**Corded window cleaning robot with its own spray**

**Who it is for**
- Households with tall or upper-floor windows whose outside can't be reached safely by hand.
- The owner sets it on the pane with one hand and steers it by remote. It holds on, moves, wets the glass and wipes it.

**Business**
- 60,000 a year.
- Factory cost at most €35 without adapter and accessories, for a shelf price near €130.

**Size and mass**
- At most 320 x 160 mm on the glass, to fit the shelf pack.
- At most 90 mm off the glass, to pass behind blinds and window bars.
- At most 1.3 kg dry, without lead and rope.

**On the glass**
- Framed, vertical panes, indoors and outdoors, in any direction of travel.
- Pull toward the glass: at least five times its weight with a full tank.
- Keeps wiping up to a cloth friction of 0.5.
- At least 40 ml of water, sprayed whichever way the robot hangs.
- Washable cloths, changed without tools.
- The remote works from either side of the pane.

**Safety**
- If the mains fails, it stays on the pane for at least 15 minutes.
- The rope's anchorage takes a snatch of 850 N.
- Spilt or sprayed water must not reach live electronics.

**Must mate with**
- Our 24 V, 3.75 A adapter: 5.5 x 2.1 mm barrel plug with an M8 locking ring.
- Our 3.5 mm braided safety rope.

**Open**
- Processes and suppliers.

# The design

**What holding on demands**

I budget 1,140 g dry and 48 g of water, so the weight is 1.188 x 9.81 = 11.7 N. Five times that is 58.5 N of pull. At 3 kPa, which a small centrifugal fan can give, this takes 195 cm² of sealed area.

The load cases are walking on one grip, wiping dry glass, mains loss, and a fall into the rope.

**Two discs that hold, walk and wipe**

Belts beside a suction cup would need traction on wet glass, and a separate cloth as well. Two driven discs do everything with two cloths. One grips while the other slips, the body swings about the grip, and then they change roles.

The discs sit 146 mm apart, and each pad is 145 mm across its pile. The cloth seals on a land from 57 to about 66 mm radius. With a mean radius of 61.4 mm that is 118 cm² a pad, or 35 N at 3 kPa. The pads span 291 x 145 mm.

**One fan in the middle**

A fan for each pad would keep one cup alive when the other leaks, but it doubles the dearest motor. The price aim decides for one fan between the discs. A flat duct in the base joins it to both pads. The trade-off is that a bad leak at one pad weakens both. When, on mains, the duct's reading less the loss from there to the pads falls under 58.5 N / 236 cm² = 2.5 kPa, the controller swings back to sound glass.

The adapter gives 90 W. The disc motors take 2 x 0.65 A x 24 V = 31 W, which, with a few watts for spray and logic, leaves about 55 W for the fan. A 60 mm impeller at 24,000 rpm has a tip speed of 75 m/s. With a pressure coefficient of 0.55, 0.55 x 1.2 x 75² = 3.7 kPa, and I allow 0.7 kPa for losses on the way to the pads.

The impeller is glass-filled nylon, closed by a welded shroud, with a brass bush clamped on the shaft. Air leaves through the slotted flank.

**Disc drives under a 90 mm ceiling**

At a friction of 0.5, a wiping pad takes 0.5 x 35 N x 0.0614 m = 1.07 N m, and its seal about 0.1. With the body lying level, gravity asks 11.7 N x 0.073 m = 0.85 N m of the gripping drive.

A brushed motor gives 18 mN m at 6,000 rpm and costs little. Through 175:1 at an efficiency of 0.48, the disc gets 1.5 N m at 34 rpm. The current limit allows 2.5 N m.

Standing on the gearbox lid at 45.4 mm, the 49 mm motor would reach 94 mm before any shell. So it lies flat and drives a worm. A single worm stage of 175 teeth at module 0.8 would need a wheel about 140 mm across. I split it into 35:1 by worm and 5:1 by spur gears.

- **Worm stage:** a steel worm on an acetal wheel. The thrust is 1.5 / 5 / 0.0141 m, or 22 N with the spur stage's losses, and 37 N at the limit. A 683 ball bearing with a clip takes it both ways, so the motor's shaft slides free and carries none.
- **Spur stage:** at 2.5 N m the tooth force is 2.5 / 0.020 = 125 N. On 5 mm of width at module 0.8, with a form factor near 2.7, that is about 85 MPa at the root. This is beyond acetal, so pinion and gear are sintered steel.
- **Output:** an 8 mm stainless shaft runs in a 688 and a 686 bearing, 15.6 mm apart. The lower one is sealed and keeps the duct's vacuum.
- **Case:** glass-filled nylon. Both ends use the same gearbox, so one set of moulds makes 120,000 a year.

There are no encoders. A gyroscope measures the swing, an accelerometer in the same chip shows how the body lies, and motor current shows the frame. At rest the bridges short the motors.

**Pads that come off by hand**

A glass-filled PBT disc is screwed tight on the shaft's hexagon. A greased silicone lip seals it to the base. The cloth is stretched over a polypropylene ring with four spring tabs. Its 72 pointed teeth find the disc's 12 dogs at any angle, so the owner needs neither tool nor aim.

**Water without a pump**

A pump and nozzle would add a motor, hoses and wet joints. A 16 mm piezo mesh takes 1.5 W and needs only water at its back. A felt wick runs through the tank and brings it there. The mesh is tilted 20° toward the glass.

The tank lies along the flank opposite the air slots and drops into a sump beside the duct. A foam gasket round the filler and four 12 x 2 mm drain slots are meant to keep spills from the boards, which are also to be varnished, except in their sockets and pressure ports.

**Shell, base and rope**

The shell, base, duct cover and tank are moulded ABS. The shell's vent opening and spray notch close between core and cavity, so its mould needs no slides. That serves the cost aim.

The rope pulls on a bridge as high as the shell's skirt. Two 16 mm screws tie it to ribs in the base, so the snatch doesn't hang on the shell alone.

**When the mains fails**

The discs stop and a 14.8 V, 0.8 Ah pack runs the fan at 19,000 rpm. Suction falls with speed squared to 1.9 kPa, or 22 N a pad. Both pads then hold down to a friction of 11.7 / 44 = 0.27. At 1.9 A, a usable 0.7 Ah lasts 22 minutes.

**Leads, assembly and service**

Every lead inside the robot ends in a keyed plug on the main board, which stands on the fan housing. None crosses a turning joint. One lamp board with an infrared receiver lies under the top window, and another looks through the base between the pads.

The drives and the fan are built aside and screwed to the duct cover, which then goes into the base as one unit. Tank, battery and board follow. The shell stands beside the base while its three leads are plugged in, and is then screwed on from below. With the filler plug pulled and the cloth rings off, its six screws and the two at the rope eye can be reached and the shell lifts off, so the battery can be changed.

**Check against the brief**

- Size on the glass: met, 291 x 145 mm against 320 x 160 mm.
- Height: met, 81 mm of 90 mm, over the badge.
- Mass: met at the budgeted 1,140 g of 1,300 g; to be weighed.
- Pull: met by calculation, 70 N, six times the weight. The 3 kPa is to be tested on real cloths. On the battery it is 44 N, under the 58.5 N; the buyer must be asked whether five times holds there too.
- Wiping at a friction of 0.5: to be tested. The wiping drive has 1.5 N m for the 1.2 N m it needs. With the body level, though, gravity and the wiping drive's reaction can add up to about 2 N m, and the gripping pad slips at 1.07 N m. So the controller then turns the wiping disc the way whose reaction lifts the body.
- Any direction of travel: to be tested. With the body level and no help from the wiping disc, one pad must hold 11.7 N and 0.85 N m at once. At a friction of 0.5 it can hold 17.5 N or 1.07 N m, but not both together. So the controller lets a level body swing only while the wiping disc lifts it, which leaves the grip 1.07 - 0.85 = 0.22 N m. With the weight, that is 11.7 / 17.5 + 0.22 / 1.07 = 0.87 of what the pad can hold. The wiping pad's sideways drag comes on top, so a level body swings slowly.
- Mains loss: not shown. A full pack lasts 22 minutes by calculation, but the pads hold only while the cloth friction stays above 0.27, and very wet glass may give less. The spray must be limited to prevent that, and the controller must refuse to start on less than a usable 1.9 A x 0.25 h = 0.48 Ah; to be tested with an aged pack.
- Water: 40 ml sprayed isn't shown. The tank holds about 43 ml, less the felt's bulk and what stays in it; if that leaves too little, the tank must grow. Spraying in every position is to be tested, as the wick must lift water along the tank.
- Cloths: met. The polyester microfibre can be washed, and the ring's tabs let go by hand, at about 18 N each.
- Remote from both sides: met by the two receivers; range to be tested.
- Rope, 850 N: missed. I estimate 24 MPa at the bridge's knit line, but about 69 MPa locally in the sharp corner beside each screw boss. That corner is the weak spot, as ABS yields near 45 MPa. It must be rounded and thickened until the sum stays well below that, then tested by drops. The radius and the wall have still to be worked out, without a sink mark in the skirt.
- Water kept from electronics: to be tested. All four drains lie near the waist, so a way out for water when an end hangs down has still to be worked out.
- Outdoors: open. The pack's running time in frost and the motors' heat in full sun are still to be calculated.
- Adapter and rope: plug and rope fit; the draw is to be measured. Fan, discs, atomiser and logic draw about 89 W of 90. With both discs at their current limit of 1.1 A the sum passes 90 W. Slowing the fan to 34 W would cut the pull to 70 x (34 / 55)^(2/3) = 51 N, below the 58.5 N, so the controller holds back the discs instead, to 2 x 0.65 = 1.3 A together.
- Cost: not costed; the parts must be priced against the €35 before release. Brushed motors, one fan, shared gearbox moulds, a shell without slides and no pump serve it.

One more weakness is grip while walking. One pad carries the weight alone down to a friction of 11.7 / 35 = 0.33. A level body also twists that pad, and the hanging lead adds load. On very wet glass the robot will slip as it walks. The gyroscope can miss a straight slide, so the accelerometer watches for one too. When either shows a slip, the controller stops both discs and the spray, as two still pads hold down to 11.7 / 70 = 0.17; to be tested on wet panes. How much spray still leaves the friction well above 0.33 must be settled first.

The model that follows still has the sharp rope corner, which holds up the shell's mould and with it the sale.

design.py (build123d, millimetres) builds the pieces and their assembly, and ends with product, the parts list, where each made piece names the folder of its shop programs. Part 1 of 3:

FILE: design.py
"""Twin-disc window cleaning robot with one ultrasonic spray."""
import functools
import math

from build123d import *


def tan(degrees):
    return math.tan(math.radians(degrees))


def polar(radius, degrees):
    return radius * math.cos(math.radians(degrees)), radius * math.sin(math.radians(degrees))


# The body's own frame: X toward the window end, Y toward the slotted flank, Z away from the glass.
HANG_Z = 145.4
WALL, DRAFT, CORE_DRAFT, LEAD_IN, INSIDE_R = 2, 1, 0.6, 0.4, 0.6
AXIS_X = 73  # each disc from the middle
LOBE_X, LOBE_R, WAIST = 72, 69, 64.5
WAIST_R = (LOBE_X**2 + WAIST**2 - LOBE_R**2) / (2 * (LOBE_R - WAIST))

# Top shell
BASE_Z, SEAM_Z = 15.5, 29
RIM = [(0, SEAM_Z), (3.2, 39.8), (4.6, 40.8), (5.5, 50), (16.7, 58), (18, 90)]  # inset and height: skirt, step, band, bevel
CROWN_Z, DOME_ALONG, DOME_ACROSS = 78, 385, 115
LEDGE_Z, GRIP_R, GRIP_FOOT, GRIP_LEAN, GRIP_BLEND = 55, 168, 33, 6, 1.1
RECESS_X, RECESS_Z, RECESS_TILT = 59, 60.3, 6
RECESS_HALF, RECESS_SPREAD, RECESS_LEAN = 17.5, 21, 30
WINDOW_FROM, WINDOW_TO, WINDOW_BULGE = 8, 42, 4.5  # along the recess floor
WINDOW_HALVES, WINDOW_T, WINDOW_SUNK = (15, 23), 1.2, 1
LABEL_AT, LABEL_SIZE = 11, (11, 33, 0.15)
SWITCH_AT, SWITCH_THREAD, SWITCH_BEZEL, BUTTON_D, BUTTON_TRAVEL = 27, 12, 17, 11.5, 1
JACK_AT, JACK_THREAD, JACK_PROUD, JACK_NUT_T, PLUG_TURN = 54, 8, 5.5, 2, 30
JACK_WALL, JACK_PAD_D = 3, 19  # thicker wall that takes a pull on the lead
BADGE_D, BADGE_Z, BADGE_FOOT_D = 32, 78.8, 41
VENT_HALF, VENT_TOP, VENT_END, VENT_CORNER, VENT_DEPTH = 47.5, 71.3, 66, 6, 4.2
SLOTS, SLOT_PITCH, SLOT_W, SLOT_Z = 18, 4.8, 1.6, 62.8
EYE_X, EYE_W, EYE_Z, EYE_D = -130.5, 11, 39, 5
# The rope pulls on a bridge of the skirt's whole height, which two screws tie to the ribbed base: for a snatch of 850 N
EYE_T, EYE_WALL, EYE_RIB, EYE_BOSS, EYE_TOWER = 4.4, 3, 1.6, 7, 10.4
EYE_POSTS, EYE_SEAT_Z, EYE_SEAT_T, EYE_SCREW_L = [(-128.5, 10.5), (-128.5, -10.5)], 27.5, 2.5, 16
ROPE_D, KNOT, KNOT_TURNS = 3.5, (-140, -30, 31), 3
TONGUE_Z, TONGUE_INSET, SPRUE_HOLE = 27, 1.15, 6
SHELL_POSTS = [(sx * 118, sy * 29) for sx in (1, -1) for sy in (1, -1)] + [(22, 52.7), (-16, -52.6)]
TOWER_Z, TOWER_T = 43, 1.8
GRILLE_POSTS, GRILLE_EAR, GRILLE_EAR_Z, GRILLE_T = [(54, 34), (-54, 34)], 3, 58, 1.5
GRILLE_RIBS = (-5 * SLOT_PITCH, 0, 5 * SLOT_PITCH)  # behind three of its bars
SILL_R, GRILLE_RIM, GRILLE_BACK = GRIP_R - 0.3, GRIP_R + WALL + 0.2, GRIP_R + VENT_DEPTH + GRILLE_T

# Thread-forming screws: shank, length, pilot hole, clearance hole, boss
BIG_D, BIG_L, BIG_PILOT, BIG_CLEAR, BIG_BOSS = 2.9, 9.5, 2.3, 3.2, 6
COVER_SCREW_L = 8  # shorter, as its bosses end on the floor
SMALL_D, SMALL_L, SMALL_PILOT, SMALL_CLEAR, SMALL_BOSS = 2.2, 6.5, 1.75, 2.4, 4.8

# Duct between base and cover
FLOOR_Z = BASE_Z + WALL
DUCT_R, DUCT_Z, PORT_D, INLET_D = 29, 22.5, 50, 20
GASKET_T, GASKET_SET, GASKET_W = 1.5, 1, 3.5  # foam, squeezed by a third
COVER_Z = DUCT_Z + GASKET_SET
DECK_Z = COVER_Z + WALL
SEAT_Z = DECK_Z + GASKET_SET  # drives and fan stand here
COVER_R, MOTOR_ROOM = 32.2, 0.6  # hollowed under the motors by this much
PAD_D, DOWEL_D, DOWEL_L, DOWEL_SLOT = 7.4, 4.8, 1.2, 0.7  # spigots that set the fan and clock the drives on the cover's pads
DRAINS, DRAIN_SIZE = [(-2, -58), (14, -58), (-32, 46), (14.5, 46)], (12, 2)  # slots in the floor for spilt water and spent air
NIPPLE, NIPPLE_Z, NIPPLE_D, NIPPLE_L = (46, -18), 34, 3, 6  # pressure tapping
TUBE_D, TUBE_BORE, TUBE_BEND_Z = 4, 2.5, 58

# Pads
CLOTH_T, RING_R, HEM_R = 2.5, 68.4, 60
PILE_ROWS = [(65.8, CLOTH_T, -90, 0), (67.8, 3.1, -42, 1.2), (RING_R, 5.3, -8, 1.7), (RING_R, 7.6, 14, 1.7), (67.4, 9.5, 46, 1.2), (64.5, 10.5, 90, 0)]  # radius, height, slope, pile
TUFTS, TUFT_HEIGHTS = 72, (1, 0.6, 0.85, 0.5, 0.95, 0.7, 1, 0.55, 0.8, 0.9, 0.6)  # microfibre pile
DISC_R, DISC_Z, RING_T, RING_RIBS, RING_SPOKES = 50, 11.5, 2, 24, 12
LAND_R, RING_RELIEF = 57, 0.7  # the cloth seals only outside this radius, so each cup is 118 cm2
CROWN_TEETH, CROWN_RADII, CROWN_GAP, CROWN_HEIGHTS = 72, (45, 47.4), 1.9, (2.7, 4.1)  # heights of flank and point
DOGS, DOG_W, DOG_HEIGHTS = 12, 1.6, (1.3, 0.3)  # they find the crown's gaps at any angle
RING_TABS, TAB_W, TAB_SLOT, TAB_BARB = 4, 7, 1.2, 0.5  # 35 N to clip on, 18 N a tab to peel off
LIP_PRESS, SEAL_KEYS, SEAL_KEY = 0.6, 3, (1.2, 1.6)  # key: reach and width
DISC_VENTS, VENT_RADII, COLLAR_R, LIP_R = 6, (10, 23.5), 27.5, 34.5

# Drives: a 35:1 worm stage, then a 5:1 spur stage; x points to the body's end, y to the motor
DRIVE_TURN = -8
SPUR_M, PINION_TEETH, GEAR_TEETH, SHIFT, SPUR_PLAY = 0.8, 10, 50, 0.4, 0.08
WORM_M, WHEEL_TEETH, WORM_D, WORM_PLAY, PRESSURE_ANGLE = 0.8, 35, 7.2, 0.08, 20
LEAD_ANGLE = math.degrees(math.asin(WORM_M / WORM_D))
WORM_LEAD = math.pi * WORM_M / math.cos(math.radians(LEAD_ANGLE))
WHEEL_R = WORM_LEAD * WHEEL_TEETH / (2 * math.pi)
SPUR_CENTRES = SPUR_M * (PINION_TEETH + GEAR_TEETH) / 2
WORM_Y, WORM_Z, WORM_X = 37.2, 38.2, 0
WORM_L, WORM_HUB_L, WORM_HUB_D, WORM_CHAMFER, BORE_MOUTH = 29, 7, 5, 0.8, 0.3
WORM_END, WORM_NECK_D, WORM_JOURNAL = 21, 4.2, 24.5  # end of the thread, and the shoulder for the bearing
WORM_BEARING, WORM_CLIP = (3, 7, 3), (1.9, 4.5, 0.5, 1.64)  # a 683 and a DIN 6799 clip take the thrust both ways, 37 N at most
WORM_CLIP_AT, WORM_CLIP_W = WORM_JOURNAL + WORM_BEARING[2] + 0.05, 0.55
CRADLE_T, CRADLE_PLAY, CRADLE_NOTCH, CRADLE_TOP = 1.6, 0.04, 5.6, WORM_Z + 2.6
WORM_ROOT, WORM_TIP = WORM_D - 2.5 * WORM_M, WORM_D + 2 * WORM_M
WORM_GROOVE = WORM_LEAD / 2 - 2.5 * WORM_M * tan(PRESSURE_ANGLE)  # width of the groove's floor
WORM_START = WORM_HUB_L - WORM_LEAD / 2  # where the groove's middle first passes +X
PIN_Y = WORM_Y - WORM_D / 2 - WHEEL_R
PIN_X = math.sqrt(SPUR_CENTRES**2 - PIN_Y**2)
MESH_ANGLE = math.degrees(math.atan2(PIN_Y, PIN_X))
MOTOR_X, MOTOR_D, MOTOR_L, MOTOR_PILOT, MOTOR_HOLES, MOTOR_SHAFT, MOTOR_REACH = -4, 27.7, 47, 10, 16, 3, 14  # face of a 395 motor
MOTOR_SCREWS, MOTOR_TAP = [(MOTOR_HOLES / 2, 0), (-MOTOR_HOLES / 2, 0)], 5
WORM_BORE, WORM_BORE_L, WORM_DRILL, WORM_DRILLED = MOTOR_SHAFT + 0.02, 11, 2.8, 12  # the motor's shaft slides in it and takes no thrust
CROSS_PIN, CROSS_PIN_AT, WORM_SLOT = (1.5, 5), 1.5, (1.6, 3)  # pin in the motor's shaft, and the hub's slot that it drives
CASE_T, CASE_Z, CASE_DRAFT, GEAR_ROOM, WHEEL_ROOM, WORM_ROOM = 1.8, 43.6, 0.7, 21.4, 16, 5.5
ACCESS_D, MOTOR_WALL_TOP, MOTOR_WALL_W = 5.2, WORM_Z + MOTOR_HOLES / 2 + 3.3, 15.6
LID_Z = CASE_Z + CASE_T
CLIP, CLIP_GAP = (-6, -15.5), 7  # wire guide on the lid
CASE_POSTS = [(-25.3, 0), (12.6, -21.9), (31.4, 44.2)]
GEAR_Z, GEAR_W, GEAR_HUB, GEAR_HUB_D = 29.5, 5, 6.5, 13
PINION_Z, PINION_L, WHEEL_W, PIN_D, PIN_L = 29.1, 11, 6, 3, 20
PINION_BORE = PIN_D + 0.05
PINION_TOPPING = 0.06  # shortened tips, which keep a land for the punch and the hardening
LOWER_BEARING, LOWER_Z = (8, 16, 5), 22.5  # 688-2RS, whose seals keep the duct's vacuum
UPPER_BEARING, UPPER_Z = (6, 13, 5), 38.1  # 686-2RS
BEARING_GRIP = 0.08  # interference of the moulded seats, whose shoulders shut the rings in
LOWER_SEAT, UPPER_SEAT, WORM_SEAT = [bearing[0] - 0.01 for bearing in (LOWER_BEARING, UPPER_BEARING, WORM_BEARING)]  # g6, so that no pressing goes through the balls
END_PLAY = 0.3  # under the shaft's collar, as the suction holds it against the upper bearing
SPIGOT_D = LOWER_BEARING[1] + 2 * WALL
SHAFT_Z, SHAFT_HEX, SHAFT_HEX_L, SHAFT_COLLAR = 9, 7, 11, 10
SHAFT_TAP, SHAFT_DRILLED, SHAFT_CHAMFERS = 9, 11, (0.7, 0.5, 0.4)
HUB_GRIP, HUB_GRIP_L, DISC_WASHER = 0.05, 6.5, (3.2, 7, 0.5)  # the screw draws the hexagon into this interference, so that it cannot rock
SHAFT_L = UPPER_Z + UPPER_BEARING[2] - 0.2 - SHAFT_Z
COLLAR_FROM, COLLAR_TO, JOURNAL_FROM = LOWER_Z + LOWER_BEARING[2] + END_PLAY - SHAFT_Z, GEAR_Z - SHAFT_Z, UPPER_Z - SHAFT_Z
GEAR_HEX = SHAFT_HEX + 0.1
E_CLIP = (6, 12, 0.7, 5.26)  # DIN 6799: groove, outside, thickness, mouth
GROOVE_FROM, GROOVE_W = COLLAR_TO + GEAR_HUB + 0.1, 0.8
EAR_SCREW, EAR_PEG = (20, 50.5), (22, 40)  # on the cover's ear

# Fan
IMPELLER_R, EYE_R, BLADES, BLADE_SWEEP = 30, 12, 9, 55
BLADE_Z, BLADE_H, PLATE_T, SHROUD_T = 28.5, 5.8, 1.4, 1.4
BLADE_T, SHEAR_JOINT = 1.3, (0.5, 0.25)  # depth and interference of the blades' weld in the shroud
SCROLL = [(-1.75, 34.25), (2.5, 38.5)]  # centre along Y and radius of its two arcs
MOUTH_Y, TONGUE_X, SCROLL_Z = 29, -15, 41
FAN_POSTS = [(33, 17), (34, -17), (-42, 17), (-37, -17)]
FAN_MOTOR_D, FAN_MOTOR_L, FAN_PILOT, FAN_HOLES_R, FAN_SHAFT = 32, 30, 10, 10, 5
FAN_THREAD, FAN_THREAD_L, FAN_NUT = 2.5, 4, (5, 2)  # M2.5 end of the shaft; the nut's flats and height
HUB_FROM, HUB_R = 3.3, 4  # above the blades' edges, so that the nut stays clear of the inlet
BUSH_D, BUSH_L, BUSH_BORE, BUSH_GROOVE = 5, 6, 3, (2.2, 1.5, 0.4)  # groove: start, width and depth
FAN_SHOULDER = SCROLL_Z - BLADE_Z - HUB_FROM - BUSH_L  # from the motor's face
FAN_SEAT_END = FAN_SHOULDER + BUSH_L - 1.2
FAN_SCREWS = [polar(FAN_HOLES_R, 120 * k) for k in range(3)]
FAN_VENTS, FAN_VENT_D = [polar(10.5, 60 + 120 * k) for k in range(3)], 5.5  # the impeller draws cooling air through the motor

# Spray
SPRAY_X, SPRAY_HALF, SPRAY_Y, SPRAY_GAP, SPRAY_CORNER, SPRAY_LEAN = 14, 18.5, -40.4, 0.4, 4.6, 3  # on the far flank
TANK_PLAN = [(-3.5, -39.5), (-3.5, -52.1), (33, -52.1), (39, -53.8), (72, -56.4), (88, -52), (104.6, -41), (104, -27.5), (29, -27.5), (12, -38)]
SUMP_PLAN = [(37, -35), (37, -52), (72, -54.5), (87.6, -50.4), (102.6, -40.4), (102.4, -35)]
TANK_T, TANK_TOP, TANK_Z, SUMP_Z = 1.6, 50, 28.5, 20.5
TANK_POSTS, TANK_TOWER, TANK_COLLAR = [(47, -44), (85, -43)], 10, 1.5
DIRECTOR = (0.35, 0.5)  # height and foot of the ridge that melts as the lid is welded
SPILL_PLAN, SPILL_T = [(-6.3, -38), (-6.3, -51.4), (35.5, -51.4), (35.5, -38)], 2.4  # foam under the filler and the spray cover's gaps
WICK_Z, WICK_T, WICK_W, WICK_EYE, WICK_PIN = 39, 4, 5, 11, 2.4  # felt that feeds the mesh whichever way the robot hangs
WICK_PATH = [(SPRAY_X, -43.8), (22.5, -40.7), (32, -32.6), TANK_POSTS[0], (70, -51.2), TANK_POSTS[1], (99.4, -39), (99.2, -30)]
WICK_POSTS = [WICK_PATH[1], *TANK_POSTS]
FILLER, FILLER_D, BREATHER_D = (SPRAY_X - 7, -45), 6, 0.4
NOZZLE_Z, NOZZLE_Y, NOZZLE_BOSS_Y, LEAD_EXIT = 39.8, -49, -57.2, 140
NOZZLE_TILT, FUNNEL_MOUTH, FUNNEL_DROP = 20, 13.8, 1.8  # the jet meets the glass 95 mm beyond the flank
NOZZLE_SCREWS, NOZZLE_REACH = [(14, 0), (-14, 0)], NOZZLE_Y - NOZZLE_BOSS_Y
MESH_D, MESH_T, MESH_RING_D, MESH_RING_BORE, MESH_RING_T, MESH_RING_SET = 16, 0.7, 18.6, 11, 3.6, 3.1

# Battery, boards and plugs
BATTERY, BATTERY_SIZE, BATTERY_PAD_T = (-66, 46, 18.5), (58, 21, 30), 3
BOARD_T, MAIN_Z, MAIN_HOLE_D = 1.6, 45.5, 35
MAIN_PLAN = [(-43, -25), (-24, -25), (-24, -33), (16, -33), (27, -25), (43, -25), (43, 25), (24, 25), (24, 33), (-43, 33)]
MAIN_POSTS = [(sx * 24, sy * 19) for sx in (1, -1) for sy in (1, -1)]
SENSOR, SENSOR_BODY, SENSOR_H = (27, -8), (7, 7, 3.5), 9.5  # pressure sensor
LAMP_SPAN, LAMP_W, LAMP_HOLES, LAMP_SOCKET = (-16, 25), 14, [(-12, 0), (12, 0)], 24.2
LAMP_PLAN = [(LAMP_SPAN[0], -LAMP_W / 2), (LAMP_SPAN[1], -LAMP_W / 2), (LAMP_SPAN[1], LAMP_W / 2), (LAMP_SPAN[0], LAMP_W / 2)]
TOP_LAMP = Pos(80, 0, 50) * Rot(0, 0, -90)
UNDER_LAMP_AT, UNDER_LAMP_Z, LENS_SIZE = (-13, 51), 23.5, (16, 9)
UNDER_LAMP = Pos(*UNDER_LAMP_AT, UNDER_LAMP_Z + BOARD_T) * Rot(180, 0, 0)
# JST series: pitch, width beyond the pins, depth, height
JST = {"PH": (2, 3.9, 7.6, 4.8), "XH": (2.5, 4.9, 7, 6.1), "SH": (1, 3, 4.25, 2.9)}
# Side-entry sockets of the main board: middle of the mouth, and the way it faces
SOCKETS = {"supply": (-43, 10, 180), "switch": (-43, -12, 180), "battery": (-31, 33, 90), "under lamp": (-2, 32.2, 90), "upper motor": (14, 33, 90),
           "top lamp": (42.2, -6, 0), "atomiser": (-9, -33, -90), "lower motor": (-19, -33, -90)}
FAN_SOCKET, PLUG_PROUD = (31, 6.5), 1.8  # top entry

UP = (Align.CENTER, Align.CENTER, Align.MIN)
DOWN = (Align.CENTER, Align.CENTER, Align.MAX)
ON_GLASS = Plane(origin=(0, 0, HANG_Z), x_dir=(0, 0, 1), z_dir=(1, 0, 0)).location
ENDS = [Rot(0, 0, 0), Rot(0, 0, 180)]  # window end, socket end
RECESSES = [end * Pos(RECESS_X, 0, RECESS_Z) * Rot(0, RECESS_TILT, 0) for end in ENDS]
DRIVES = [end * Pos(AXIS_X, 0, 0) * Rot(0, 0, DRIVE_TURN) for end in ENDS]
MOTOR_FACE = Plane(origin=(MOTOR_X, WORM_Y, WORM_Z), x_dir=(0, 0, 1), z_dir=(1, 0, 0))
NOZZLE = Plane(origin=(SPRAY_X, NOZZLE_Y, NOZZLE_Z), x_dir=(1, 0, 0), z_dir=(0, *polar(-1, NOZZLE_TILT)))
# Square to the flank, through the middle of the atomiser's ring: the way that its seat and the cover leave their moulds
SPRAY_FACE = Plane(origin=(SPRAY_X, NOZZLE_Y, NOZZLE.from_local_coords((0, 0, MESH_RING_SET / 2)).Z), x_dir=(1, 0, 0), z_dir=(0, -1, 0))


def placed(frames, points):
    """The plan positions of points given in each of the frames."""
    return [tuple((frame * Pos(*p)).position)[:2] for frame in frames for p in points]


COVER_SCREWS = [(sx * 20, sy * 37.2) for sx in (1, -1) for sy in (1, -1)] + placed(ENDS, [(104, -18)]) + placed(DRIVES, [EAR_SCREW])
FAN_DOWELS, CASE_DOWEL = FAN_POSTS[1:3], CASE_POSTS[2:]


# ---------------------------------------------------------------- features

def prism(outline, z0, z1, draft=DRAFT, mode=Mode.ADD):
    """An outline extruded from z0 to z1; it narrows toward z1 by the draft."""
    face = outline.face()
    solid = extrude(face if face.normal_at().Z > 0 else -face, abs(z1 - z0), taper=draft, mode=Mode.PRIVATE).solid()
    if (solid.center().Z > 0) != (z1 > z0):
        solid = solid.mirror(Plane.XY)
    add(solid.moved(Pos(0, 0, z0)), mode=mode)


def posts(places, z0, z1, d, draft=DRAFT, mode=Mode.ADD):
    """Round posts from z0 to z1, d across at z1 and wider toward z0 by the draft."""
    height = abs(z1 - z0)
    radii = (d / 2 + height * tan(draft), d / 2)
    with Locations(*[(x, y, min(z0, z1)) for x, y in places]):
        if draft:
            Cone(*(radii if z1 > z0 else radii[::-1]), height, align=UP, mode=mode)
        else:
            Cylinder(d / 2, height, align=UP, mode=mode)


def bores(places, z0, z1, d, lead_in=LEAD_IN):
    """Plain holes from their mouth at z0 to z1, with a lead-in."""
    posts(places, z0, z1, d, 0, Mode.SUBTRACT)
    if lead_in:
        posts(places, z0, z0 + math.copysign(lead_in, z1 - z0), d, 45, Mode.SUBTRACT)


def pilots(places, z0, z1, d):
    """Cored holes for thread-forming screws, d across at half their depth."""
    posts(places, z0, z1, d - abs(z1 - z0) * tan(CORE_DRAFT), CORE_DRAFT, Mode.SUBTRACT)
    posts(places, z0, z0 + math.copysign(LEAD_IN, z1 - z0), d, 45, Mode.SUBTRACT)


def turned(profile, mode=Mode.ADD):
    """A section of (radius, height) corners revolved about Z."""
    with BuildSketch(Plane.XZ) as section:
        Polygon(*profile, align=None)
    revolve(section.sketch, Axis.Z, mode=mode)


def plan(corners, radius=0, grow=0):
    """A polygon with round corners, grown or shrunk all round."""
    with BuildSketch() as sketch:
        Polygon(*corners, align=None)
        if grow:
            offset(amount=grow, kind=Kind.INTERSECTION)
        if radius:
            fillet(sketch.vertices(), radius)
    return sketch.sketch


def blended(corners, reach):
    """A polygon whose second corner is eased by a conic blend that starts reach before it."""
    before, corner, after, *others = map(Vector, corners)
    start, end = [corner + (p - corner).normalized() * reach for p in (before, after)]
    with BuildSketch() as sketch:
        with BuildLine():
            Bezier(start, corner, end)
            Polyline(end, after, *others, before, start)
        make_face()
    return sketch.sketch


def oblong(x, y, length, width, radius=0, turn=0):
    with BuildSketch() as sketch, Locations((x, y)):
        if radius:
            RectangleRounded(length, width, radius, rotation=turn)
        else:
            Rectangle(length, width, rotation=turn)
    return sketch.sketch


def web(start, end, thickness):
    """The outline of a straight rib between two points."""
    run = Vector(end) - Vector(start)
    return oblong(*tuple(Vector(start) + run / 2)[:2], run.length, thickness, turn=math.degrees(math.atan2(run.Y, run.X)))


def gusset(corners, y, thickness, upward):
    """A rib of (x, height) corners along the body; it thins toward its free edge, up or down, to that thickness."""
    xs, zs = zip(*corners)
    root, tip = (min(zs), max(zs)) if upward else (max(zs), min(zs))
    with BuildPart() as rib:
        with BuildSketch(Plane.XZ.offset(-y)):
            Polygon(*corners, align=None)
        extrude(amount=thickness, both=True)
        prism(oblong((min(xs) + max(xs)) / 2, y, max(xs) - min(xs) + 2, thickness + 2 * abs(tip - root) * tan(CORE_DRAFT)), root, tip, CORE_DRAFT, Mode.INTERSECT)
    return rib.part


def dowels(places):
    """Spigots under the posts of a unit."""
    posts(places, SEAT_Z, SEAT_Z - DOWEL_L, DOWEL_D, 0)


def hexagon(flats):
    with BuildSketch() as sketch:
        RegularPolygon(flats / 2, 6, major_radius=False)
    return sketch.sketch


def upstand(outer, inner, z0, z1):
    """A wall between two outlines that thins toward z1."""
    with BuildPart() as wall:
        prism(outer, z0, z1)
        prism(inner, z1, z0, mode=Mode.SUBTRACT)
    return wall.part


# ---------------------------------------------------------------- skin

def waisted(inset):
    """The body's plan: two round ends joined by a slight waist."""
    share = (LOBE_R - inset) / (LOBE_R + WAIST_R)
    x, y, tip = LOBE_X * (1 - share), (WAIST + WAIST_R) * share, LOBE_X + LOBE_R - inset
    with BuildSketch() as sketch:
        with BuildLine():
            for s in (1, -1):
                ThreePointArc((s * x, -s * y), (s * tip, 0), (s * x, s * y))
                ThreePointArc((s * x, s * y), (0, s * (WAIST - inset)), (-s * x, s * y))
        make_face()
    return sketch.sketch


def flank(rows, mode=Mode.ADD):
    """The waisted plan lofted through rows of (inset, height)."""
    loft([waisted(inset).moved(Pos(0, 0, z)) for inset, z in rows], ruled=True, mode=mode)


def rim_rows(depth):
    """The rim's rows on a surface that lies depth under the skin."""
    leans = [math.atan2(d1 - d0, z1 - z0) for (d0, z0), (d1, z1) in zip(RIM, RIM[1:])]
    rows = [(depth / math.cos(leans[0]), SEAM_Z)]
    for (inset, z), a, b in zip(RIM[1:], leans, leans[1:] + leans[-1:]):
        mitre = depth / math.cos((b - a) / 2)
        rows.append((inset + mitre * math.cos((a + b) / 2), z - mitre * math.sin((a + b) / 2)))
    return rows


def grip_hollow(depth):
    """The hollow along the slotted flank, taken depth further in."""
    foot, floor, rise = GRIP_R + depth * (1 - tan(GRIP_LEAN)), LEDGE_Z - depth, 35
    with BuildPart() as hollow:
        with BuildSketch(Plane.XZ):
            add(blended([(0, floor), (foot, floor), (foot + rise * tan(GRIP_LEAN), floor + rise), (0, floor + rise)], GRIP_BLEND + depth))
        revolve(axis=Axis.Z)
    return hollow.part.moved(Pos(0, GRIP_FOOT + GRIP_R, 0))


def end_recess(depth):
    """The wedge-shaped recess at each end, in the frame of its floor."""
    length, rise = 90, 25
    wide = RECESS_HALF + length * tan(RECESS_SPREAD)
    corners = [(0, RECESS_HALF), (0, -RECESS_HALF), (length, -wide), (length, wide)]
    low = depth * tan((90 - RECESS_LEAN) / 2)
    with BuildPart() as recess:
        loft([plan(corners, 5 + grow, grow).moved(Pos(0, 0, z - depth)) for grow, z in ((low, 0), (low + rise * tan(RECESS_LEAN), rise))], ruled=True)
    return recess.part


def eye_slot(grow):
    return oblong(EYE_X - 10, 0, 20 + EYE_W + 2 * grow, EYE_W + 2 * grow, EYE_W / 2 + grow - 0.5)


@functools.cache
def skin(depth=0):
    """The solid under the shell's skin, or under a surface depth below it."""
    dome_axis = Axis((0, 0, CROWN_Z - DOME_ALONG), (0, 1, 0))
    with BuildPart() as body:
        flank(rim_rows(depth))
        # Dome
        with BuildSketch(Plane.YZ, mode=Mode.PRIVATE) as section:
            with BuildLine():
                arc = CenterArc((0, CROWN_Z - DOME_ACROSS), DOME_ACROSS - depth, 45, 90)
                Polyline(arc @ 1, ((arc @ 1).X, -40), ((arc @ 0).X, -40), arc @ 0)
            make_face()
        loft([section.sketch.rotate(dome_axis, angle) for angle in range(-30, 31, 10)], mode=Mode.INTERSECT)
        # Grip hollows and end recesses
        with Locations(*ENDS):
            add(grip_hollow(depth), mode=Mode.SUBTRACT)
        with Locations(*RECESSES):
            add(end_recess(depth), mode=Mode.SUBTRACT)
        # Cone under the badge
        turned([(0, 70), (BADGE_FOOT_D / 2 - depth, 70), (BADGE_FOOT_D / 2 - depth, 75.5 - depth), (BADGE_D / 2 + 1 - depth, BADGE_Z + 1.2 - 1.6 * depth), (0, BADGE_Z + 1.2 - 1.6 * depth)])
    return body.part


def window_outline(grow):
    narrow, wide = WINDOW_HALVES
    with BuildSketch() as sketch:
        with BuildLine():
            Polyline((WINDOW_TO, wide), (WINDOW_FROM, narrow), (WINDOW_FROM, -narrow), (WINDOW_TO, -wide))
            ThreePointArc((WINDOW_TO, -wide), (WINDOW_TO + WINDOW_BULGE, 0), (WINDOW_TO, wide))
        make_face()
        fillet(sketch.vertices(), 2)
        if grow:
            offset(amount=grow)
    return sketch.sketch


def vent_opening():
    """The opening in the grip wall, where the core shuts off against the wall's lean and that of its ends."""
    top, foot = VENT_HALF - 0.4, VENT_HALF + 0.5
    with BuildPart() as opening:
        with BuildSketch(Plane.XZ) as face:
            with BuildLine():
                Polyline((top, VENT_END), (foot, LEDGE_Z - 4), (-foot, LEDGE_Z - 4), (-top, VENT_END))
                ThreePointArc((-top, VENT_END), (0, VENT_TOP), (top, VENT_END))
            make_face()
            fillet(face.vertices().group_by(Axis.Y)[-1], VENT_CORNER)
        extrude(amount=-50)
        add(about_grip([(SILL_R - 5 * tan(GRIP_LEAN), LEDGE_Z - 5), (SILL_R + 5, LEDGE_Z - 5), (SILL_R + 5, LEDGE_Z + 20), (SILL_R + 20 * tan(GRIP_LEAN), LEDGE_Z + 20)]), mode=Mode.INTERSECT)
    return opening.part


def about_grip(profile, corner=0):
    """A section of (radius, height) corners swung along the grip wall."""
    with BuildPart() as band:
        with BuildSketch(Plane.XZ):
            add(blended(profile, corner) if corner else plan(profile))
        revolve(axis=Axis.Z, revolution_arc=50)
    return band.part.moved(Pos(0, GRIP_FOOT + GRIP_R, 0) * Rot(0, 0, -115))


def spray_block(grow):
    """The spray module's room in the flank; its sides lean, and close in toward the nozzle."""
    left, right, back, front = SPRAY_X - SPRAY_HALF, SPRAY_X + SPRAY_HALF, SPRAY_Y - SPRAY_GAP, -70
    inward, foot = (back - front) * tan(SPRAY_LEAN), TONGUE_Z - 1
    spread = grow + (LEDGE_Z - foot) * tan(SPRAY_LEAN)
    with BuildPart() as block:
        prism(plan([(left, back), (left + inward, front), (right - inward, front), (right, back)], SPRAY_CORNER + spread, spread), foot, LEDGE_Z + 0.3, SPRAY_LEAN)
    return block.part


def rope_way():
    return oblong(EYE_X - 9, 0, 10, 6)


def shell_fittings():
    """Bosses, ribs and the rope eye's shroud, before they are trimmed to the shell."""
    with BuildPart() as fittings:
        posts(SHELL_POSTS, 60, TOWER_Z, BIG_BOSS - 0.4)
        posts(GRILLE_POSTS, 72, GRILLE_EAR_Z + GRILLE_T, SMALL_BOSS)
        posts(placed([TOP_LAMP], LAMP_HOLES), 62, TOP_LAMP.position.Z + BOARD_T, SMALL_BOSS)
        for dx in (-12, 12):
            prism(oblong(BATTERY[0] + dx, BATTERY[1], 1.5, 14), 70, BATTERY[2] + BATTERY_SIZE[2] + BATTERY_PAD_T - 1, 0.5)
        for x in GRILLE_RIBS:
            back = GRIP_FOOT + GRIP_R - math.sqrt(GRILLE_BACK**2 - x**2) - 0.2
            loft([oblong(x, back - depth / 2 - lean, t, depth).moved(Pos(0, 0, z)) for z, t, depth, lean in ((LEDGE_Z + 2, 1, 2.5, 0.2), (76, 1.35, 9, 0))])
        with BuildPart(mode=Mode.PRIVATE) as pad:
            posts([(JACK_AT, 0)], 0.5 - WALL, -JACK_WALL, JACK_PAD_D, 30)
        add(pad.part.moved(RECESSES[1]))
        prism(eye_slot(EYE_WALL), 60, SEAM_Z, 0.5)
        loft([oblong(EYE_X + 5.8 - length / 2, 0, length, width, 3).moved(Pos(0, 0, z)) for length, width, z in ((11.4, 10.4, SEAM_Z), (9.4, 10, EYE_Z - EYE_T))], ruled=True, mode=Mode.SUBTRACT)
        posts(EYE_POSTS, 60, SEAM_Z, EYE_BOSS, 0.5)
        for x, y in EYE_POSTS:
            prism(web((x, y), (x - 11.5, 1.3 * y), EYE_RIB + 0.6), 60, SEAM_Z, 0.5)
            add(gusset([(x, SEAM_Z), (x + 5, SEAM_Z), (x + 20.5, 47.5), (x + 34.5, 53.5), (x + 34.5, 60), (x, 60)], y, EYE_RIB, False))
    return fittings.part


def make_shell(sprue_hole=True):
    with BuildPart() as shell:
        add(skin())
        # Tongue that enters the base
        flank([(TONGUE_INSET + 0.05, TONGUE_Z), (TONGUE_INSET, SEAM_Z)])
        flank([(rim_rows(WALL)[0][0] - 0.05, TONGUE_Z), rim_rows(WALL)[0]], Mode.SUBTRACT)
        add(skin(WALL), mode=Mode.SUBTRACT)
        add(shell_fittings() & skin(WALL / 2))
        pilots(SHELL_POSTS, TOWER_Z, TOWER_Z + 9.6, BIG_PILOT)
        pilots(GRILLE_POSTS, GRILLE_EAR_Z + GRILLE_T, GRILLE_EAR_Z + 8.5, SMALL_PILOT)
        pilots(placed([TOP_LAMP], LAMP_HOLES), TOP_LAMP.position.Z + BOARD_T, 62, SMALL_PILOT)
        # Rope eye
        prism(eye_slot(0.5), 60, EYE_Z, 1.5, Mode.SUBTRACT)
        bores([(EYE_X, 0)], EYE_Z, EYE_Z - EYE_T, EYE_D, 0.6)
        bores([(EYE_X, 0)], EYE_Z - EYE_T, EYE_Z, EYE_D, 0.6)
        posts(EYE_POSTS, SEAM_Z, EYE_SEAT_Z, EYE_BOSS, 0)
        pilots(EYE_POSTS, EYE_SEAT_Z, 49.5, BIG_PILOT - 0.1)
        prism(rope_way(), TONGUE_Z, SEAM_Z, 5, Mode.SUBTRACT)
        # Seats of badge and window, and the lamps' opening
        posts([(0, 0)], BADGE_Z + 2, BADGE_Z, BADGE_D + 0.2, 2, Mode.SUBTRACT)
        extrude(window_outline(0.15).moved(RECESSES[0] * Pos(0, 0, -WINDOW_SUNK)), WINDOW_SUNK + 0.5, taper=-10, mode=Mode.SUBTRACT)
        prism(oblong(TOP_LAMP.position.X + 1, 0, 16, 17, 3), 54, 62, 0, Mode.SUBTRACT)
        if sprue_hole:
            bores([(0, 0)], BADGE_Z, BADGE_Z - WALL, SPRUE_HOLE, 0)
        # Panel holes for a 12 mm button and an M8 socket
        for along, d in ((SWITCH_AT, SWITCH_THREAD), (JACK_AT, JACK_THREAD)):
            centre = (RECESSES[1] * Pos(along, 0, -WALL / 2)).position
            bores([(centre.X, 0)], centre.Z + 3, centre.Z - 3, d + 0.4, 0)
        add(vent_opening(), mode=Mode.SUBTRACT)
        add(spray_block(SPRAY_GAP), mode=Mode.SUBTRACT)
    return shell.part


def make_grille():
    """The finger hollow behind the opening in the grip wall, with its air slots; its sill carries the ledge on."""
    floor_z, face = LEDGE_Z - GRILLE_T, Plane.XZ.offset(-45)
    with BuildPart() as grille:
        add(about_grip([(SILL_R, floor_z - 0.1), (GRILLE_BACK, floor_z), (GRILLE_BACK, 76), (GRILLE_RIM + 20.5 * tan(GRIP_LEAN), 76), (GRILLE_RIM, LEDGE_Z + 0.5), (SILL_R, LEDGE_Z + 0.5)], corner=3))
        with BuildSketch(face), Locations((0, LEDGE_Z)):
            Rectangle(2 * VENT_HALF + 4.4, 60)
        extrude(amount=20, taper=DRAFT, mode=Mode.INTERSECT)
        add(skin(WALL + 0.1), mode=Mode.INTERSECT)
        with BuildPart(mode=Mode.SUBTRACT):
            add(about_grip([(SILL_R - 1, LEDGE_Z - 0.06), (GRILLE_BACK - GRILLE_T, LEDGE_Z + 0.06), (GRILLE_BACK - GRILLE_T, 77), (SILL_R - 1, 77)], corner=2))
            with BuildSketch(face), Locations((0, LEDGE_Z)):
                Rectangle(2 * VENT_HALF + 3.2, 60)
            extrude(amount=20, taper=12, mode=Mode.INTERSECT)
        with BuildPart(mode=Mode.SUBTRACT):
            add(about_grip([(SILL_R - 1, floor_z - 1), (GRILLE_RIM, floor_z - 1), (GRILLE_RIM, LEDGE_Z + 1), (SILL_R - 1, LEDGE_Z + 1)]))
            Box(2 * VENT_HALF - 0.2, 100, 200, mode=Mode.SUBTRACT)
        # Forked ears for two screws
        for x, y in GRILLE_POSTS:
            with BuildPart():
                with BuildSketch(Plane.XZ.offset(-y - GRILLE_EAR)), Locations((x - math.copysign(1.4, x), GRILLE_EAR_Z + GRILLE_T / 2)):
                    Rectangle(8.4, GRILLE_T + 0.06)
                extrude(amount=2 * GRILLE_EAR, taper=0.7)
                r = SMALL_CLEAR / 2
                prism(plan([(x - r, y + r), (x - r - 0.15, y - 6), (x + r + 0.15, y - 6), (x + r, y + r)], 1.1), GRILLE_EAR_Z - 1, GRILLE_EAR_Z + 3, 0, Mode.SUBTRACT)
        with BuildSketch(Plane.XZ.offset(-20)):
            for k in range(SLOTS):
                x = (k - (SLOTS - 1) / 2) * SLOT_PITCH
                top = VENT_TOP - 0.5 - (VENT_TOP - VENT_END) * (x / VENT_HALF) ** 2
                with Locations((x, (top + SLOT_Z) / 2)):
                    SlotOverall(top - SLOT_Z, SLOT_W, rotation=90)
        extrude(amount=-20, mode=Mode.SUBTRACT)
    return grille.part


def make_window():
    with BuildPart() as window:
        prism(window_outline(0), 0, WINDOW_T, 0)
        chamfer(window.edges().group_by(Axis.Z)[-1], 0.2)
    return window.part


def make_badge():
    r = BADGE_D / 2
    with BuildPart() as badge:
        turned([(0, 0), (r, 0), (r, 1.4), (r - 0.4, 1.8), (r - 1, 1.8), (r - 1.3, 1.5), (0, 1.5)])
    return badge.part


def make_label():
    with BuildPart() as label:
        prism(oblong(0, 0, *LABEL_SIZE[:2], 1), 0, LABEL_SIZE[2], 0)
    return label.part


def make_switch():
    with BuildPart() as switch:
        r, bezel = SWITCH_THREAD / 2, SWITCH_BEZEL / 2
        turned([(0, -8), (r, -8), (r, 0), (bezel, 0), (bezel, 0.6), (bezel - 1.6, 1.8), (BUTTON_D / 2 + 0.1, 1.8), (BUTTON_D / 2 + 0.1, 0.3), (4.1, 0.3), (4.1, -4), (0, -4)])
        with Locations((-2, 1, -8), (-2, -1, -8)):
            Box(2.5, 0.5, 1.6, align=DOWN)
    return switch.part


def make_button():
    with BuildPart() as button:
        turned([(0, -4 + BUTTON_TRAVEL), (4, -4 + BUTTON_TRAVEL), (4, 0.3 + BUTTON_TRAVEL), (BUTTON_D / 2, 0.3 + BUTTON_TRAVEL), (BUTTON_D / 2, 3.4), (0, 3.4)])
        fillet(button.edges().group_by(Axis.Z)[-1], 1.2)
    return button.part


def make_nut(thread, flats, thickness):
    with BuildPart() as nut:
        prism(hexagon(flats), 0, thickness, 0)
        turned([(thread / 2, 0), (0.6 * flats, 0), (0.6 * flats, thickness - 0.5), (0.48 * flats, thickness), (thread / 2, thickness)], Mode.INTERSECT)
    return nut.part


def make_jack():
    """Panel socket for a 5.5 x 2.1 barrel plug."""
    with BuildPart() as jack:
        r = JACK_THREAD / 2
        turned([(0, -10), (5.2, -10), (5.2, -JACK_WALL), (r, -JACK_WALL), (r, JACK_PROUD), (2.85, JACK_PROUD), (2.85, -4), (1, -4), (1, JACK_PROUD - 1.5), (0, JACK_PROUD - 1)])
        with Locations((0, 1.25, -10), (0, -1.25, -10)):
            Box(2.5, 0.5, 3.5, align=DOWN)
    return jack.part


def make_power_plug():
    with BuildPart() as plug:
        turned([(1.05, -8.5), (2.75, -8.5), (2.75, 1.2), (4.6, 1.2), (4.6, 12), (3.4, 13.5), (0, 13.5), (0, 0), (1.05, 0)])
        with BuildSketch(Plane.XY.offset(8.8)):
            Polygon((0, 0), (21, 0), (21, 2.5), (19.5, 2.7), (19.5, 2.2), (18.5, 2.2), (18.5, 2.8), (17, 3), (17, 2.4), (16, 2.4), (16, 3.1), (14.5, 3.3), (13.5, 4.1), (0, 4.3), align=None)
        revolve(axis=Axis((0, 0, 8.8), (1, 0, 0)))
    return plug.part


def make_plug_ring():
    with BuildPart() as ring:
        turned([(JACK_THREAD / 2, -3), (4.7, -3), (5, -2.7), (5, 0.9), (4.7, 1.2), (2.8, 1.2), (2.8, 0), (JACK_THREAD / 2, 0)])
    return ring.part


# ---------------------------------------------------------------- base and duct

def duct_outline(radius):
    with BuildSketch() as sketch:
        SlotCenterToCenter(2 * AXIS_X, 2 * radius)
    return sketch.sketch


def screw_wells(mode=Mode.SUBTRACT):
    """The wells under the base in which the heads of shell and tank screws sit"""
    posts(SHELL_POSTS, BASE_Z, TOWER_Z - TOWER_T, 6.2, mode=mode)
    posts(EYE_POSTS, BASE_Z, EYE_SEAT_Z - EYE_SEAT_T, 6.2, mode=mode)
    posts(TANK_POSTS, BASE_Z, SUMP_Z - TOWER_T, 6.4, mode=mode)


def rope_notch(mode=Mode.SUBTRACT):
    prism(rope_way(), SEAM_Z, SEAM_Z - 8, 5, mode)


def make_base():
    x, y, z = BATTERY
    with BuildPart() as base:
        flank([(0.5, BASE_Z), (0, SEAM_Z)])
        fillet(base.edges().group_by(Axis.Z)[0], 1.5)
        with BuildPart(mode=Mode.SUBTRACT) as room:
            flank([(WALL + 0.45, FLOOR_Z), (WALL + 0.1, TONGUE_Z - 0.3)])
            fillet(room.edges().group_by(Axis.Z)[0], INSIDE_R)
        flank([(TONGUE_INSET - 0.05, TONGUE_Z - 0.3), (TONGUE_INSET - 0.1, SEAM_Z)], Mode.SUBTRACT)
        # Duct wall, with a port over each disc
        add(upstand(duct_outline(DUCT_R + WALL), duct_outline(DUCT_R), FLOOR_Z, DUCT_Z))
        bores([(AXIS_X, 0), (-AXIS_X, 0)], BASE_Z, FLOOR_Z, PORT_D, 0.6)
        prism(oblong(0, 0, 1.4, 44, 0.6), FLOOR_Z, DUCT_Z - 1)
        # Ribs from the duct to the rim
        for end in ENDS:
            for angle in (-20, 20, 100):
                rib = end * Pos(AXIS_X, 0) * Rot(0, 0, angle) * Pos((DUCT_R + LOBE_R) / 2, 0)
                prism(oblong(0, 0, LOBE_R - DUCT_R - 3, 1.2).moved(rib), FLOOR_Z, FLOOR_Z + 3.5)
        # Bosses and pegs for the duct cover
        posts(COVER_SCREWS, FLOOR_Z, COVER_Z, BIG_BOSS - 0.2)
        pilots(COVER_SCREWS, COVER_Z, COVER_Z - 6.8, BIG_PILOT)
        posts(placed(DRIVES, [EAR_PEG]), FLOOR_Z, COVER_Z, 3.8)
        posts(placed(DRIVES, [EAR_PEG]), COVER_Z, DECK_Z, 2.6, 3)
        # The rope's way out through the black band, and the ribs that spread its pull
        with BuildPart():
            add(upstand(eye_slot(WALL), eye_slot(0.4), FLOOR_Z, SEAM_Z - 0.2))
            for px, py in EYE_POSTS:
                for end in ((px - 11.5, 1.3 * py), min(SHELL_POSTS, key=lambda post: math.dist(post, (px, py)))):
                    prism(web((px, py), end, WALL + 0.2), FLOOR_Z, SEAM_Z - 0.3, CORE_DRAFT)
                add(gusset([(px, FLOOR_Z), (px + 27, FLOOR_Z), (px + 27, DUCT_Z - 1), (px + 23.5, DUCT_Z - 1), (px + 18, SEAM_Z - 0.3), (px, SEAM_Z - 0.3)], py, WALL, True))
            flank([(WALL - 0.5, FLOOR_Z), (WALL + 0.3, TONGUE_Z - 0.4), (WALL + 0.4, SEAM_Z)], Mode.INTERSECT)
        rope_notch()
        # Towers for the shell, its rope eye and the tank
        posts(SHELL_POSTS, FLOOR_Z, TOWER_Z, 9.4)
        posts(EYE_POSTS, FLOOR_Z, SEAM_Z - 0.1, EYE_TOWER)
        posts(TANK_POSTS, FLOOR_Z, SUMP_Z, TANK_TOWER)
        screw_wells()
        bores(EYE_POSTS, SEAM_Z - 0.1, EYE_SEAT_Z, EYE_BOSS + 0.15)
        bores(EYE_POSTS, EYE_SEAT_Z - EYE_SEAT_T, EYE_SEAT_Z, BIG_CLEAR, 0)
        bores(SHELL_POSTS, TOWER_Z - TOWER_T, TOWER_Z, BIG_CLEAR, 0)
        bores(TANK_POSTS, SUMP_Z - TOWER_T, SUMP_Z, BIG_CLEAR, 0)
        # Battery pocket
        add(upstand(oblong(x, y, BATTERY_SIZE[0] + 4, BATTERY_SIZE[1] + 4, 3.5), oblong(x, y, BATTERY_SIZE[0] + 0.8, BATTERY_SIZE[1] + 0.8, 2), FLOOR_Z, DECK_Z - 0.3))
        for dx in (-15, 15):
            prism(oblong(x + dx, y, 1.2, BATTERY_SIZE[1] + 2), FLOOR_Z, z)
        # Lamp between the pads
        posts(placed([UNDER_LAMP], LAMP_HOLES), FLOOR_Z, UNDER_LAMP_Z, SMALL_BOSS)
        pilots(placed([UNDER_LAMP], LAMP_HOLES), UNDER_LAMP_Z, UNDER_LAMP_Z - 6, SMALL_PILOT)
        prism(oblong(*UNDER_LAMP_AT, LENS_SIZE[0] + 0.2, LENS_SIZE[1] + 0.2, 4), BASE_Z, FLOOR_Z, 0, Mode.SUBTRACT)
        for px, py in DRAINS:
            prism(oblong(px, py, *DRAIN_SIZE, 0.9, 0 if py < 0 else 90), BASE_Z, FLOOR_Z, 0, Mode.SUBTRACT)
    return base.part


def make_knot():
    """The turns of the rope's tail round its standing part"""
    with BuildPart() as knot, Locations(*[(0, 0, k * 0.85 * ROPE_D) for k in range(KNOT_TURNS)]):
        Torus(ROPE_D, ROPE_D / 2)
    return knot.part


def make_lens():
    with BuildPart() as lens:
        prism(oblong(0, 0, LENS_SIZE[0] + 2.4, LENS_SIZE[1] + 3, 5), 0, 1.2, 0)
        prism(oblong(0, 0, *LENS_SIZE, 3.9), 0, -WALL + 0.2)
    return lens.part


def make_duct_gasket():
    with BuildPart() as gasket:
        prism(duct_outline(DUCT_R + (WALL + GASKET_W) / 2), 0, GASKET_T, 0)
        prism(duct_outline(DUCT_R + (WALL - GASKET_W) / 2), 0, GASKET_T, 0, Mode.SUBTRACT)
    return gasket.part

def make_duct_cover():
    mounts, seats = FAN_POSTS + placed(DRIVES, CASE_POSTS), FAN_DOWELS + placed(DRIVES, CASE_DOWEL)
    with BuildPart() as cover:
        with BuildSketch(Plane.XY.offset(COVER_Z)):
            add(duct_outline(COVER_R))
            RectangleRounded(49, 83, 4.5)
            with Locations(*DRIVES):
                add(plan([(0, 0), (27.5, 12), (37.5, 47), (17, 57), (6, 28)], 4))
            with Locations(*[end * Pos(AXIS_X, 0) * Rot(0, 0, -30) * Pos(30, 0) for end in ENDS]):
                SlotOverall(21, 9)
        extrude(amount=WALL)
        with Locations(*[drive * MOTOR_FACE.location * Pos(0, 0, MOTOR_ROOM) for drive in DRIVES]):
            Cylinder(MOTOR_D / 2 + MOTOR_ROOM, MOTOR_L + 2 * MOTOR_ROOM, align=DOWN, mode=Mode.SUBTRACT)
        # Pads that set the squeeze of the gaskets
        posts(mounts, DECK_Z, SEAT_Z, BIG_BOSS + 0.4, 5)
        posts(seats, DECK_Z, SEAT_Z, PAD_D, 5)
        bores(seats, SEAT_Z, SEAT_Z - DOWEL_L - 0.1, DOWEL_D + 0.1)
        # Each unit's second seat is a slot that points at its first
        for (x, y), (x0, y0) in zip(seats[1:], [seats[0], *placed(DRIVES, [(0, 0)])]):
            with BuildSketch(Plane.XY.offset(SEAT_Z)), Locations((x, y)):
                SlotCenterToCenter(DOWEL_SLOT, DOWEL_D + 0.1, rotation=math.degrees(math.atan2(y - y0, x - x0)))
            extrude(amount=-DOWEL_L - 0.1, mode=Mode.SUBTRACT)
        bores(mounts, COVER_Z, SEAT_Z, BIG_CLEAR, 0)
        bores(COVER_SCREWS, COVER_Z, DECK_Z, BIG_CLEAR, 0)
        bores(placed(DRIVES, [EAR_PEG]), COVER_Z, DECK_Z, 2.95, 0.3)
        bores([(AXIS_X, 0), (-AXIS_X, 0)], DECK_Z, COVER_Z, SPIGOT_D + 0.4)
        # Inlet that reaches into the impeller's eye
        posts([(0, 0)], DECK_Z, BLADE_Z - 1, 2 * EYE_R - 1.5)
        posts([(0, 0)], COVER_Z, BLADE_Z - 1, INLET_D, mode=Mode.SUBTRACT)
        posts([(0, 0)], COVER_Z, COVER_Z + 1.2, INLET_D, 45, Mode.SUBTRACT)
        # Nipple for the pressure tube
        posts([NIPPLE], DECK_Z, NIPPLE_Z - NIPPLE_L, 4.4)
        posts([NIPPLE], NIPPLE_Z - NIPPLE_L, NIPPLE_Z, NIPPLE_D)
        posts([NIPPLE], COVER_Z, NIPPLE_Z, 1.2, DRAFT, Mode.SUBTRACT)
    return cover.part


# ---------------------------------------------------------------- pads

def pile_rings(depth):
    """The tufted rim of the cloth, ring by ring, depth outside the cloth ring."""
    rings = []
    for row, (radius, z, slope, pile) in enumerate(PILE_ROWS):
        corners = []
        for k in range(2 * TUFTS):
            tuft = pile * ((k + row) % 2) * TUFT_HEIGHTS[(k + 4 * row) % len(TUFT_HEIGHTS)]
            out, rise = polar(depth + tuft, slope)
            corners.append((*polar(radius + out, 180 * k / TUFTS), z + rise))
        rings.append(Wire.make_polygon(corners))
    return rings


def hem_ring(radius, z):
    return Wire.make_polygon([(*polar(radius, 180 * k / TUFTS), z) for k in range(2 * TUFTS)])


def make_cloth():
    """A microfibre bonnet with a tufted rim and an elastic hem, whose gathers have 5 mm of room under the base."""
    top = PILE_ROWS[-1][1]
    with BuildPart() as cloth:
        add(Solid.make_loft([*pile_rings(CLOTH_T), *[hem_ring(r, top + 0.86 * CLOTH_T) for r in (HEM_R + 3, HEM_R)], hem_ring(HEM_R, top), *pile_rings(0)[::-1]], ruled=True), clean=False)
    return cloth.part


def pointed_tooth(inner, outer, width, root, shoulder, point):
    """A radial tooth on +X with upright flanks from root to shoulder, and a ridge at point."""
    taper = lambda z: 2 * abs(z - root) * tan(DRAFT)
    with BuildPart() as tooth:
        loft([oblong((inner + outer) / 2, 0, outer - inner - taper(z), across).moved(Pos(0, 0, z)) for across, z in ((width, root), (width - taper(shoulder), shoulder), (0.2, point))], ruled=True)
    return tooth.part


def make_cloth_ring():
    low, floor, bore, brim = CLOTH_T, CLOTH_T + RING_T, DISC_R + 0.2, DISC_Z + 2.8
    inner, outer = CROWN_RADII
    (flat, _), (r1, z1), (r2, z2), (r3, z3), (r4, z4), (r5, top) = [(r - 0.05, z) for r, z, *_ in PILE_ROWS]
    with BuildPart() as ring:
        # Land that seals on the cloth, rim, and the collar round the disc
        turned([(inner - 0.6, low + RING_RELIEF), (LAND_R - 0.7, low + RING_RELIEF), (LAND_R, low), (flat, low), (r1, z1), (r2, z2), (r3 - 0.1, z3), (r3 - 1.6, z3), (r2 - 1.8, z2), (flat - 0.2, floor),
                (bore + 1.6, floor), (bore + 1.4, brim), (bore + 0.3, brim), (bore + 0.1, DISC_Z), (bore, floor), (inner - 0.6, floor)])
        # Spring tabs slit from the collar: a 25 degree lead-in, and a 45 degree ramp on the disc's edge that lets go again
        with BuildPart(mode=Mode.PRIVATE) as barb:
            turned([(bore + 0.6, DISC_Z - 0.65), (bore + 0.6, brim), (bore + 0.3, brim), (DISC_R - TAB_BARB, DISC_Z + 0.75), (DISC_R - TAB_BARB, DISC_Z + 0.05 + TAB_BARB)])
            prism(oblong(bore, 0, 6, TAB_W + TAB_SLOT), floor, brim, 0, Mode.INTERSECT)
        with BuildPart(mode=Mode.PRIVATE) as slits:
            for s in (1, -1):
                prism(oblong(bore + 0.5, s * (TAB_W + TAB_SLOT) / 2, 4.5, TAB_SLOT + 0.3), brim, floor)
        with PolarLocations(0, RING_TABS, 180 / RING_RIBS):
            add(barb.part)
            add(slits.part, mode=Mode.SUBTRACT)
        # Ribs that carry the hem
        with BuildPart(mode=Mode.PRIVATE) as rib:
            prism(oblong((bore + RING_R) / 2 + 0.4, 0, RING_R - bore, 1.3), floor - 0.5, top)
            turned([(bore + 0.5, floor - 0.5), (r1 - 0.5, floor - 0.5), (r2 - 0.5, z2), (r3 - 0.6, z3), (r4 - 0.3, z4 - 0.2), (r5, top), (bore + 0.5, top)], Mode.INTERSECT)
        with PolarLocations(0, RING_RIBS):
            add(rib.part)
        # Spokes that keep the cloth off the vents
        with BuildSketch(Plane.XY.offset(low)):
            Circle(8.5)
            with PolarLocations((DISC_R + 7) / 2, RING_SPOKES):
                Rectangle(DISC_R - 5, 2.2)
            Circle(6.5, mode=Mode.SUBTRACT)
        extrude(amount=RING_T)
        turned([(25, low), (27, low), (27, floor), (25, floor)])
        # Crown of pointed teeth for the disc's dogs
        tooth = pointed_tooth(inner, outer, 2 * math.pi * inner / CROWN_TEETH - CROWN_GAP, floor, *[floor + h for h in CROWN_HEIGHTS])
        with PolarLocations(0, CROWN_TEETH, 180 / CROWN_TEETH):
            add(tooth)
    return ring.part


def seal_keys():
    """Ribs on the disc's collar, which turn the seal against the drag of its lip."""
    with BuildPart(mode=Mode.PRIVATE) as key:
        prism(oblong(COLLAR_R, 0, 2 * SEAL_KEY[0], SEAL_KEY[1], 0.5), 0, 2.4)
    return [key.part.rotate(Axis.Z, 360 * k / SEAL_KEYS) for k in range(SEAL_KEYS)]


def make_disc():
    under, foot, hub_top = DISC_Z - WALL, CLOTH_T + RING_T, SHAFT_Z + SHAFT_HEX_L - 0.5
    inner, outer = VENT_RADII
    with BuildPart() as disc:
        # Plate with its skirt, the collar for the seal, and the hub
        turned([(0, SHAFT_Z - WALL), (6.3, SHAFT_Z - WALL), (6.35, under), (DISC_R - 2, under), (DISC_R - 1.85, foot), (DISC_R - 0.5, foot), (DISC_R - 0.1, foot + 0.6), (DISC_R, DISC_Z),
                (COLLAR_R, DISC_Z), (COLLAR_R - 0.05, DISC_Z + 2.6), (COLLAR_R - 0.4, DISC_Z + 3), (COLLAR_R - 1.5, DISC_Z + 3), (COLLAR_R - 1.6, DISC_Z), (6.35, DISC_Z), (6.2, hub_top), (0, hub_top)])
        with BuildPart(mode=Mode.PRIVATE) as rib:
            prism(oblong((DISC_R + 4.5) / 2, 0, DISC_R - 6.5, 1.4), under, SHAFT_Z - WALL)
        with PolarLocations(0, DISC_VENTS):
            add(rib.part)
        dog = pointed_tooth(CROWN_RADII[0] - 0.4, DISC_R - 1.5, DOG_W, under, *[foot + h for h in DOG_HEIGHTS])
        with PolarLocations(0, DOGS):
            add(dog)
        with Locations((0, 0, DISC_Z)):
            add(seal_keys())
        # Vents between the spokes
        with BuildSketch(Plane.XY.offset(under)) as vents:
            Circle(outer)
            Circle(inner, mode=Mode.SUBTRACT)
            with PolarLocations(outer / 2, DISC_VENTS):
                Rectangle(outer + 1, 5, mode=Mode.SUBTRACT)
            fillet(vents.vertices(), 1.5)
        extrude(amount=WALL, mode=Mode.SUBTRACT)
        # Hexagon socket that guides the shaft and then grips it
        loft([hexagon(SHAFT_HEX + play).moved(Pos(0, 0, z)) for play, z in ((-HUB_GRIP, SHAFT_Z), (-HUB_GRIP, SHAFT_Z + HUB_GRIP_L), (0.15, hub_top))], ruled=True, mode=Mode.SUBTRACT)
        posts([(0, 0)], hub_top, hub_top - 0.9, SHAFT_HEX, 45, Mode.SUBTRACT)
        bores([(0, 0)], SHAFT_Z - WALL, SHAFT_Z, 3.3, 0)
    return disc.part


def make_lip_seal():
    """Taller than its gap, so that the greased lip presses on the base; the suction draws it on harder."""
    high = BASE_Z - DISC_Z + LIP_PRESS
    with BuildPart() as seal:
        turned([(0.978 * COLLAR_R, 0), (COLLAR_R + 3.5, 0), (COLLAR_R + 3.5, 1.4), (LIP_R, high - 0.5), (LIP_R, high), (LIP_R - 0.7, high), (COLLAR_R + 2.2, 2.2), (0.978 * COLLAR_R, 2.2)])
        add(seal_keys(), mode=Mode.SUBTRACT)
    return seal.part


# ---------------------------------------------------------------- drives

@functools.cache
def tooth_outline(module, teeth, shift=0, play=0, topping=0):
    """An involute gear with a tooth on +X."""
    alpha = math.radians(PRESSURE_ANGLE)
    pitch = module * teeth / 2
    base, root, tip = pitch * math.cos(alpha), pitch - module * (1.25 - shift), pitch + module * (1 + shift) - topping
    involute = lambda r: math.tan(math.acos(base / r)) - math.acos(base / r)
    half = lambda r: math.degrees((module * (math.pi / 2 + 2 * shift * math.tan(alpha)) - play) / (2 * pitch) + involute(pitch) - involute(r))
    start = max(root, base)
    with BuildLine() as tooth:
        for s in (1, -1):
            ThreePointArc(*[polar(r, s * half(r)) for r in (start, (start + tip) / 2, tip)])
            if root < base:
                Line(polar(root, s * half(base)), polar(base, s * half(base)))
        Line(polar(tip, -half(tip)), polar(tip, half(tip)))
        Line(polar(root, half(start)), polar(root, 360 / teeth - half(start)))
    return Face(Wire([edge.rotate(Axis.Z, 360 * k / teeth) for k in range(teeth) for edge in tooth.edges()]))


def make_pinion(bore=PINION_BORE):
    with BuildPart() as pinion:
        prism(tooth_outline(SPUR_M, PINION_TEETH, SHIFT, SPUR_PLAY, PINION_TOPPING), 0, PINION_L, 0)
        bores([(0, 0)], 0, PINION_L, bore, 0)
    return pinion.part


def make_output_gear():
    with BuildPart() as gear:
        prism(tooth_outline(SPUR_M, GEAR_TEETH, -SHIFT, SPUR_PLAY), 0, GEAR_W, 0)
        posts([(0, 0)], GEAR_W, GEAR_HUB, GEAR_HUB_D, 12)
        fillet(gear.faces().filter_by(GeomType.CONE).edges().sort_by(Axis.Z)[0], INSIDE_R)
        prism(hexagon(GEAR_HEX), 0, GEAR_HUB, 0, Mode.SUBTRACT)
    return gear.part
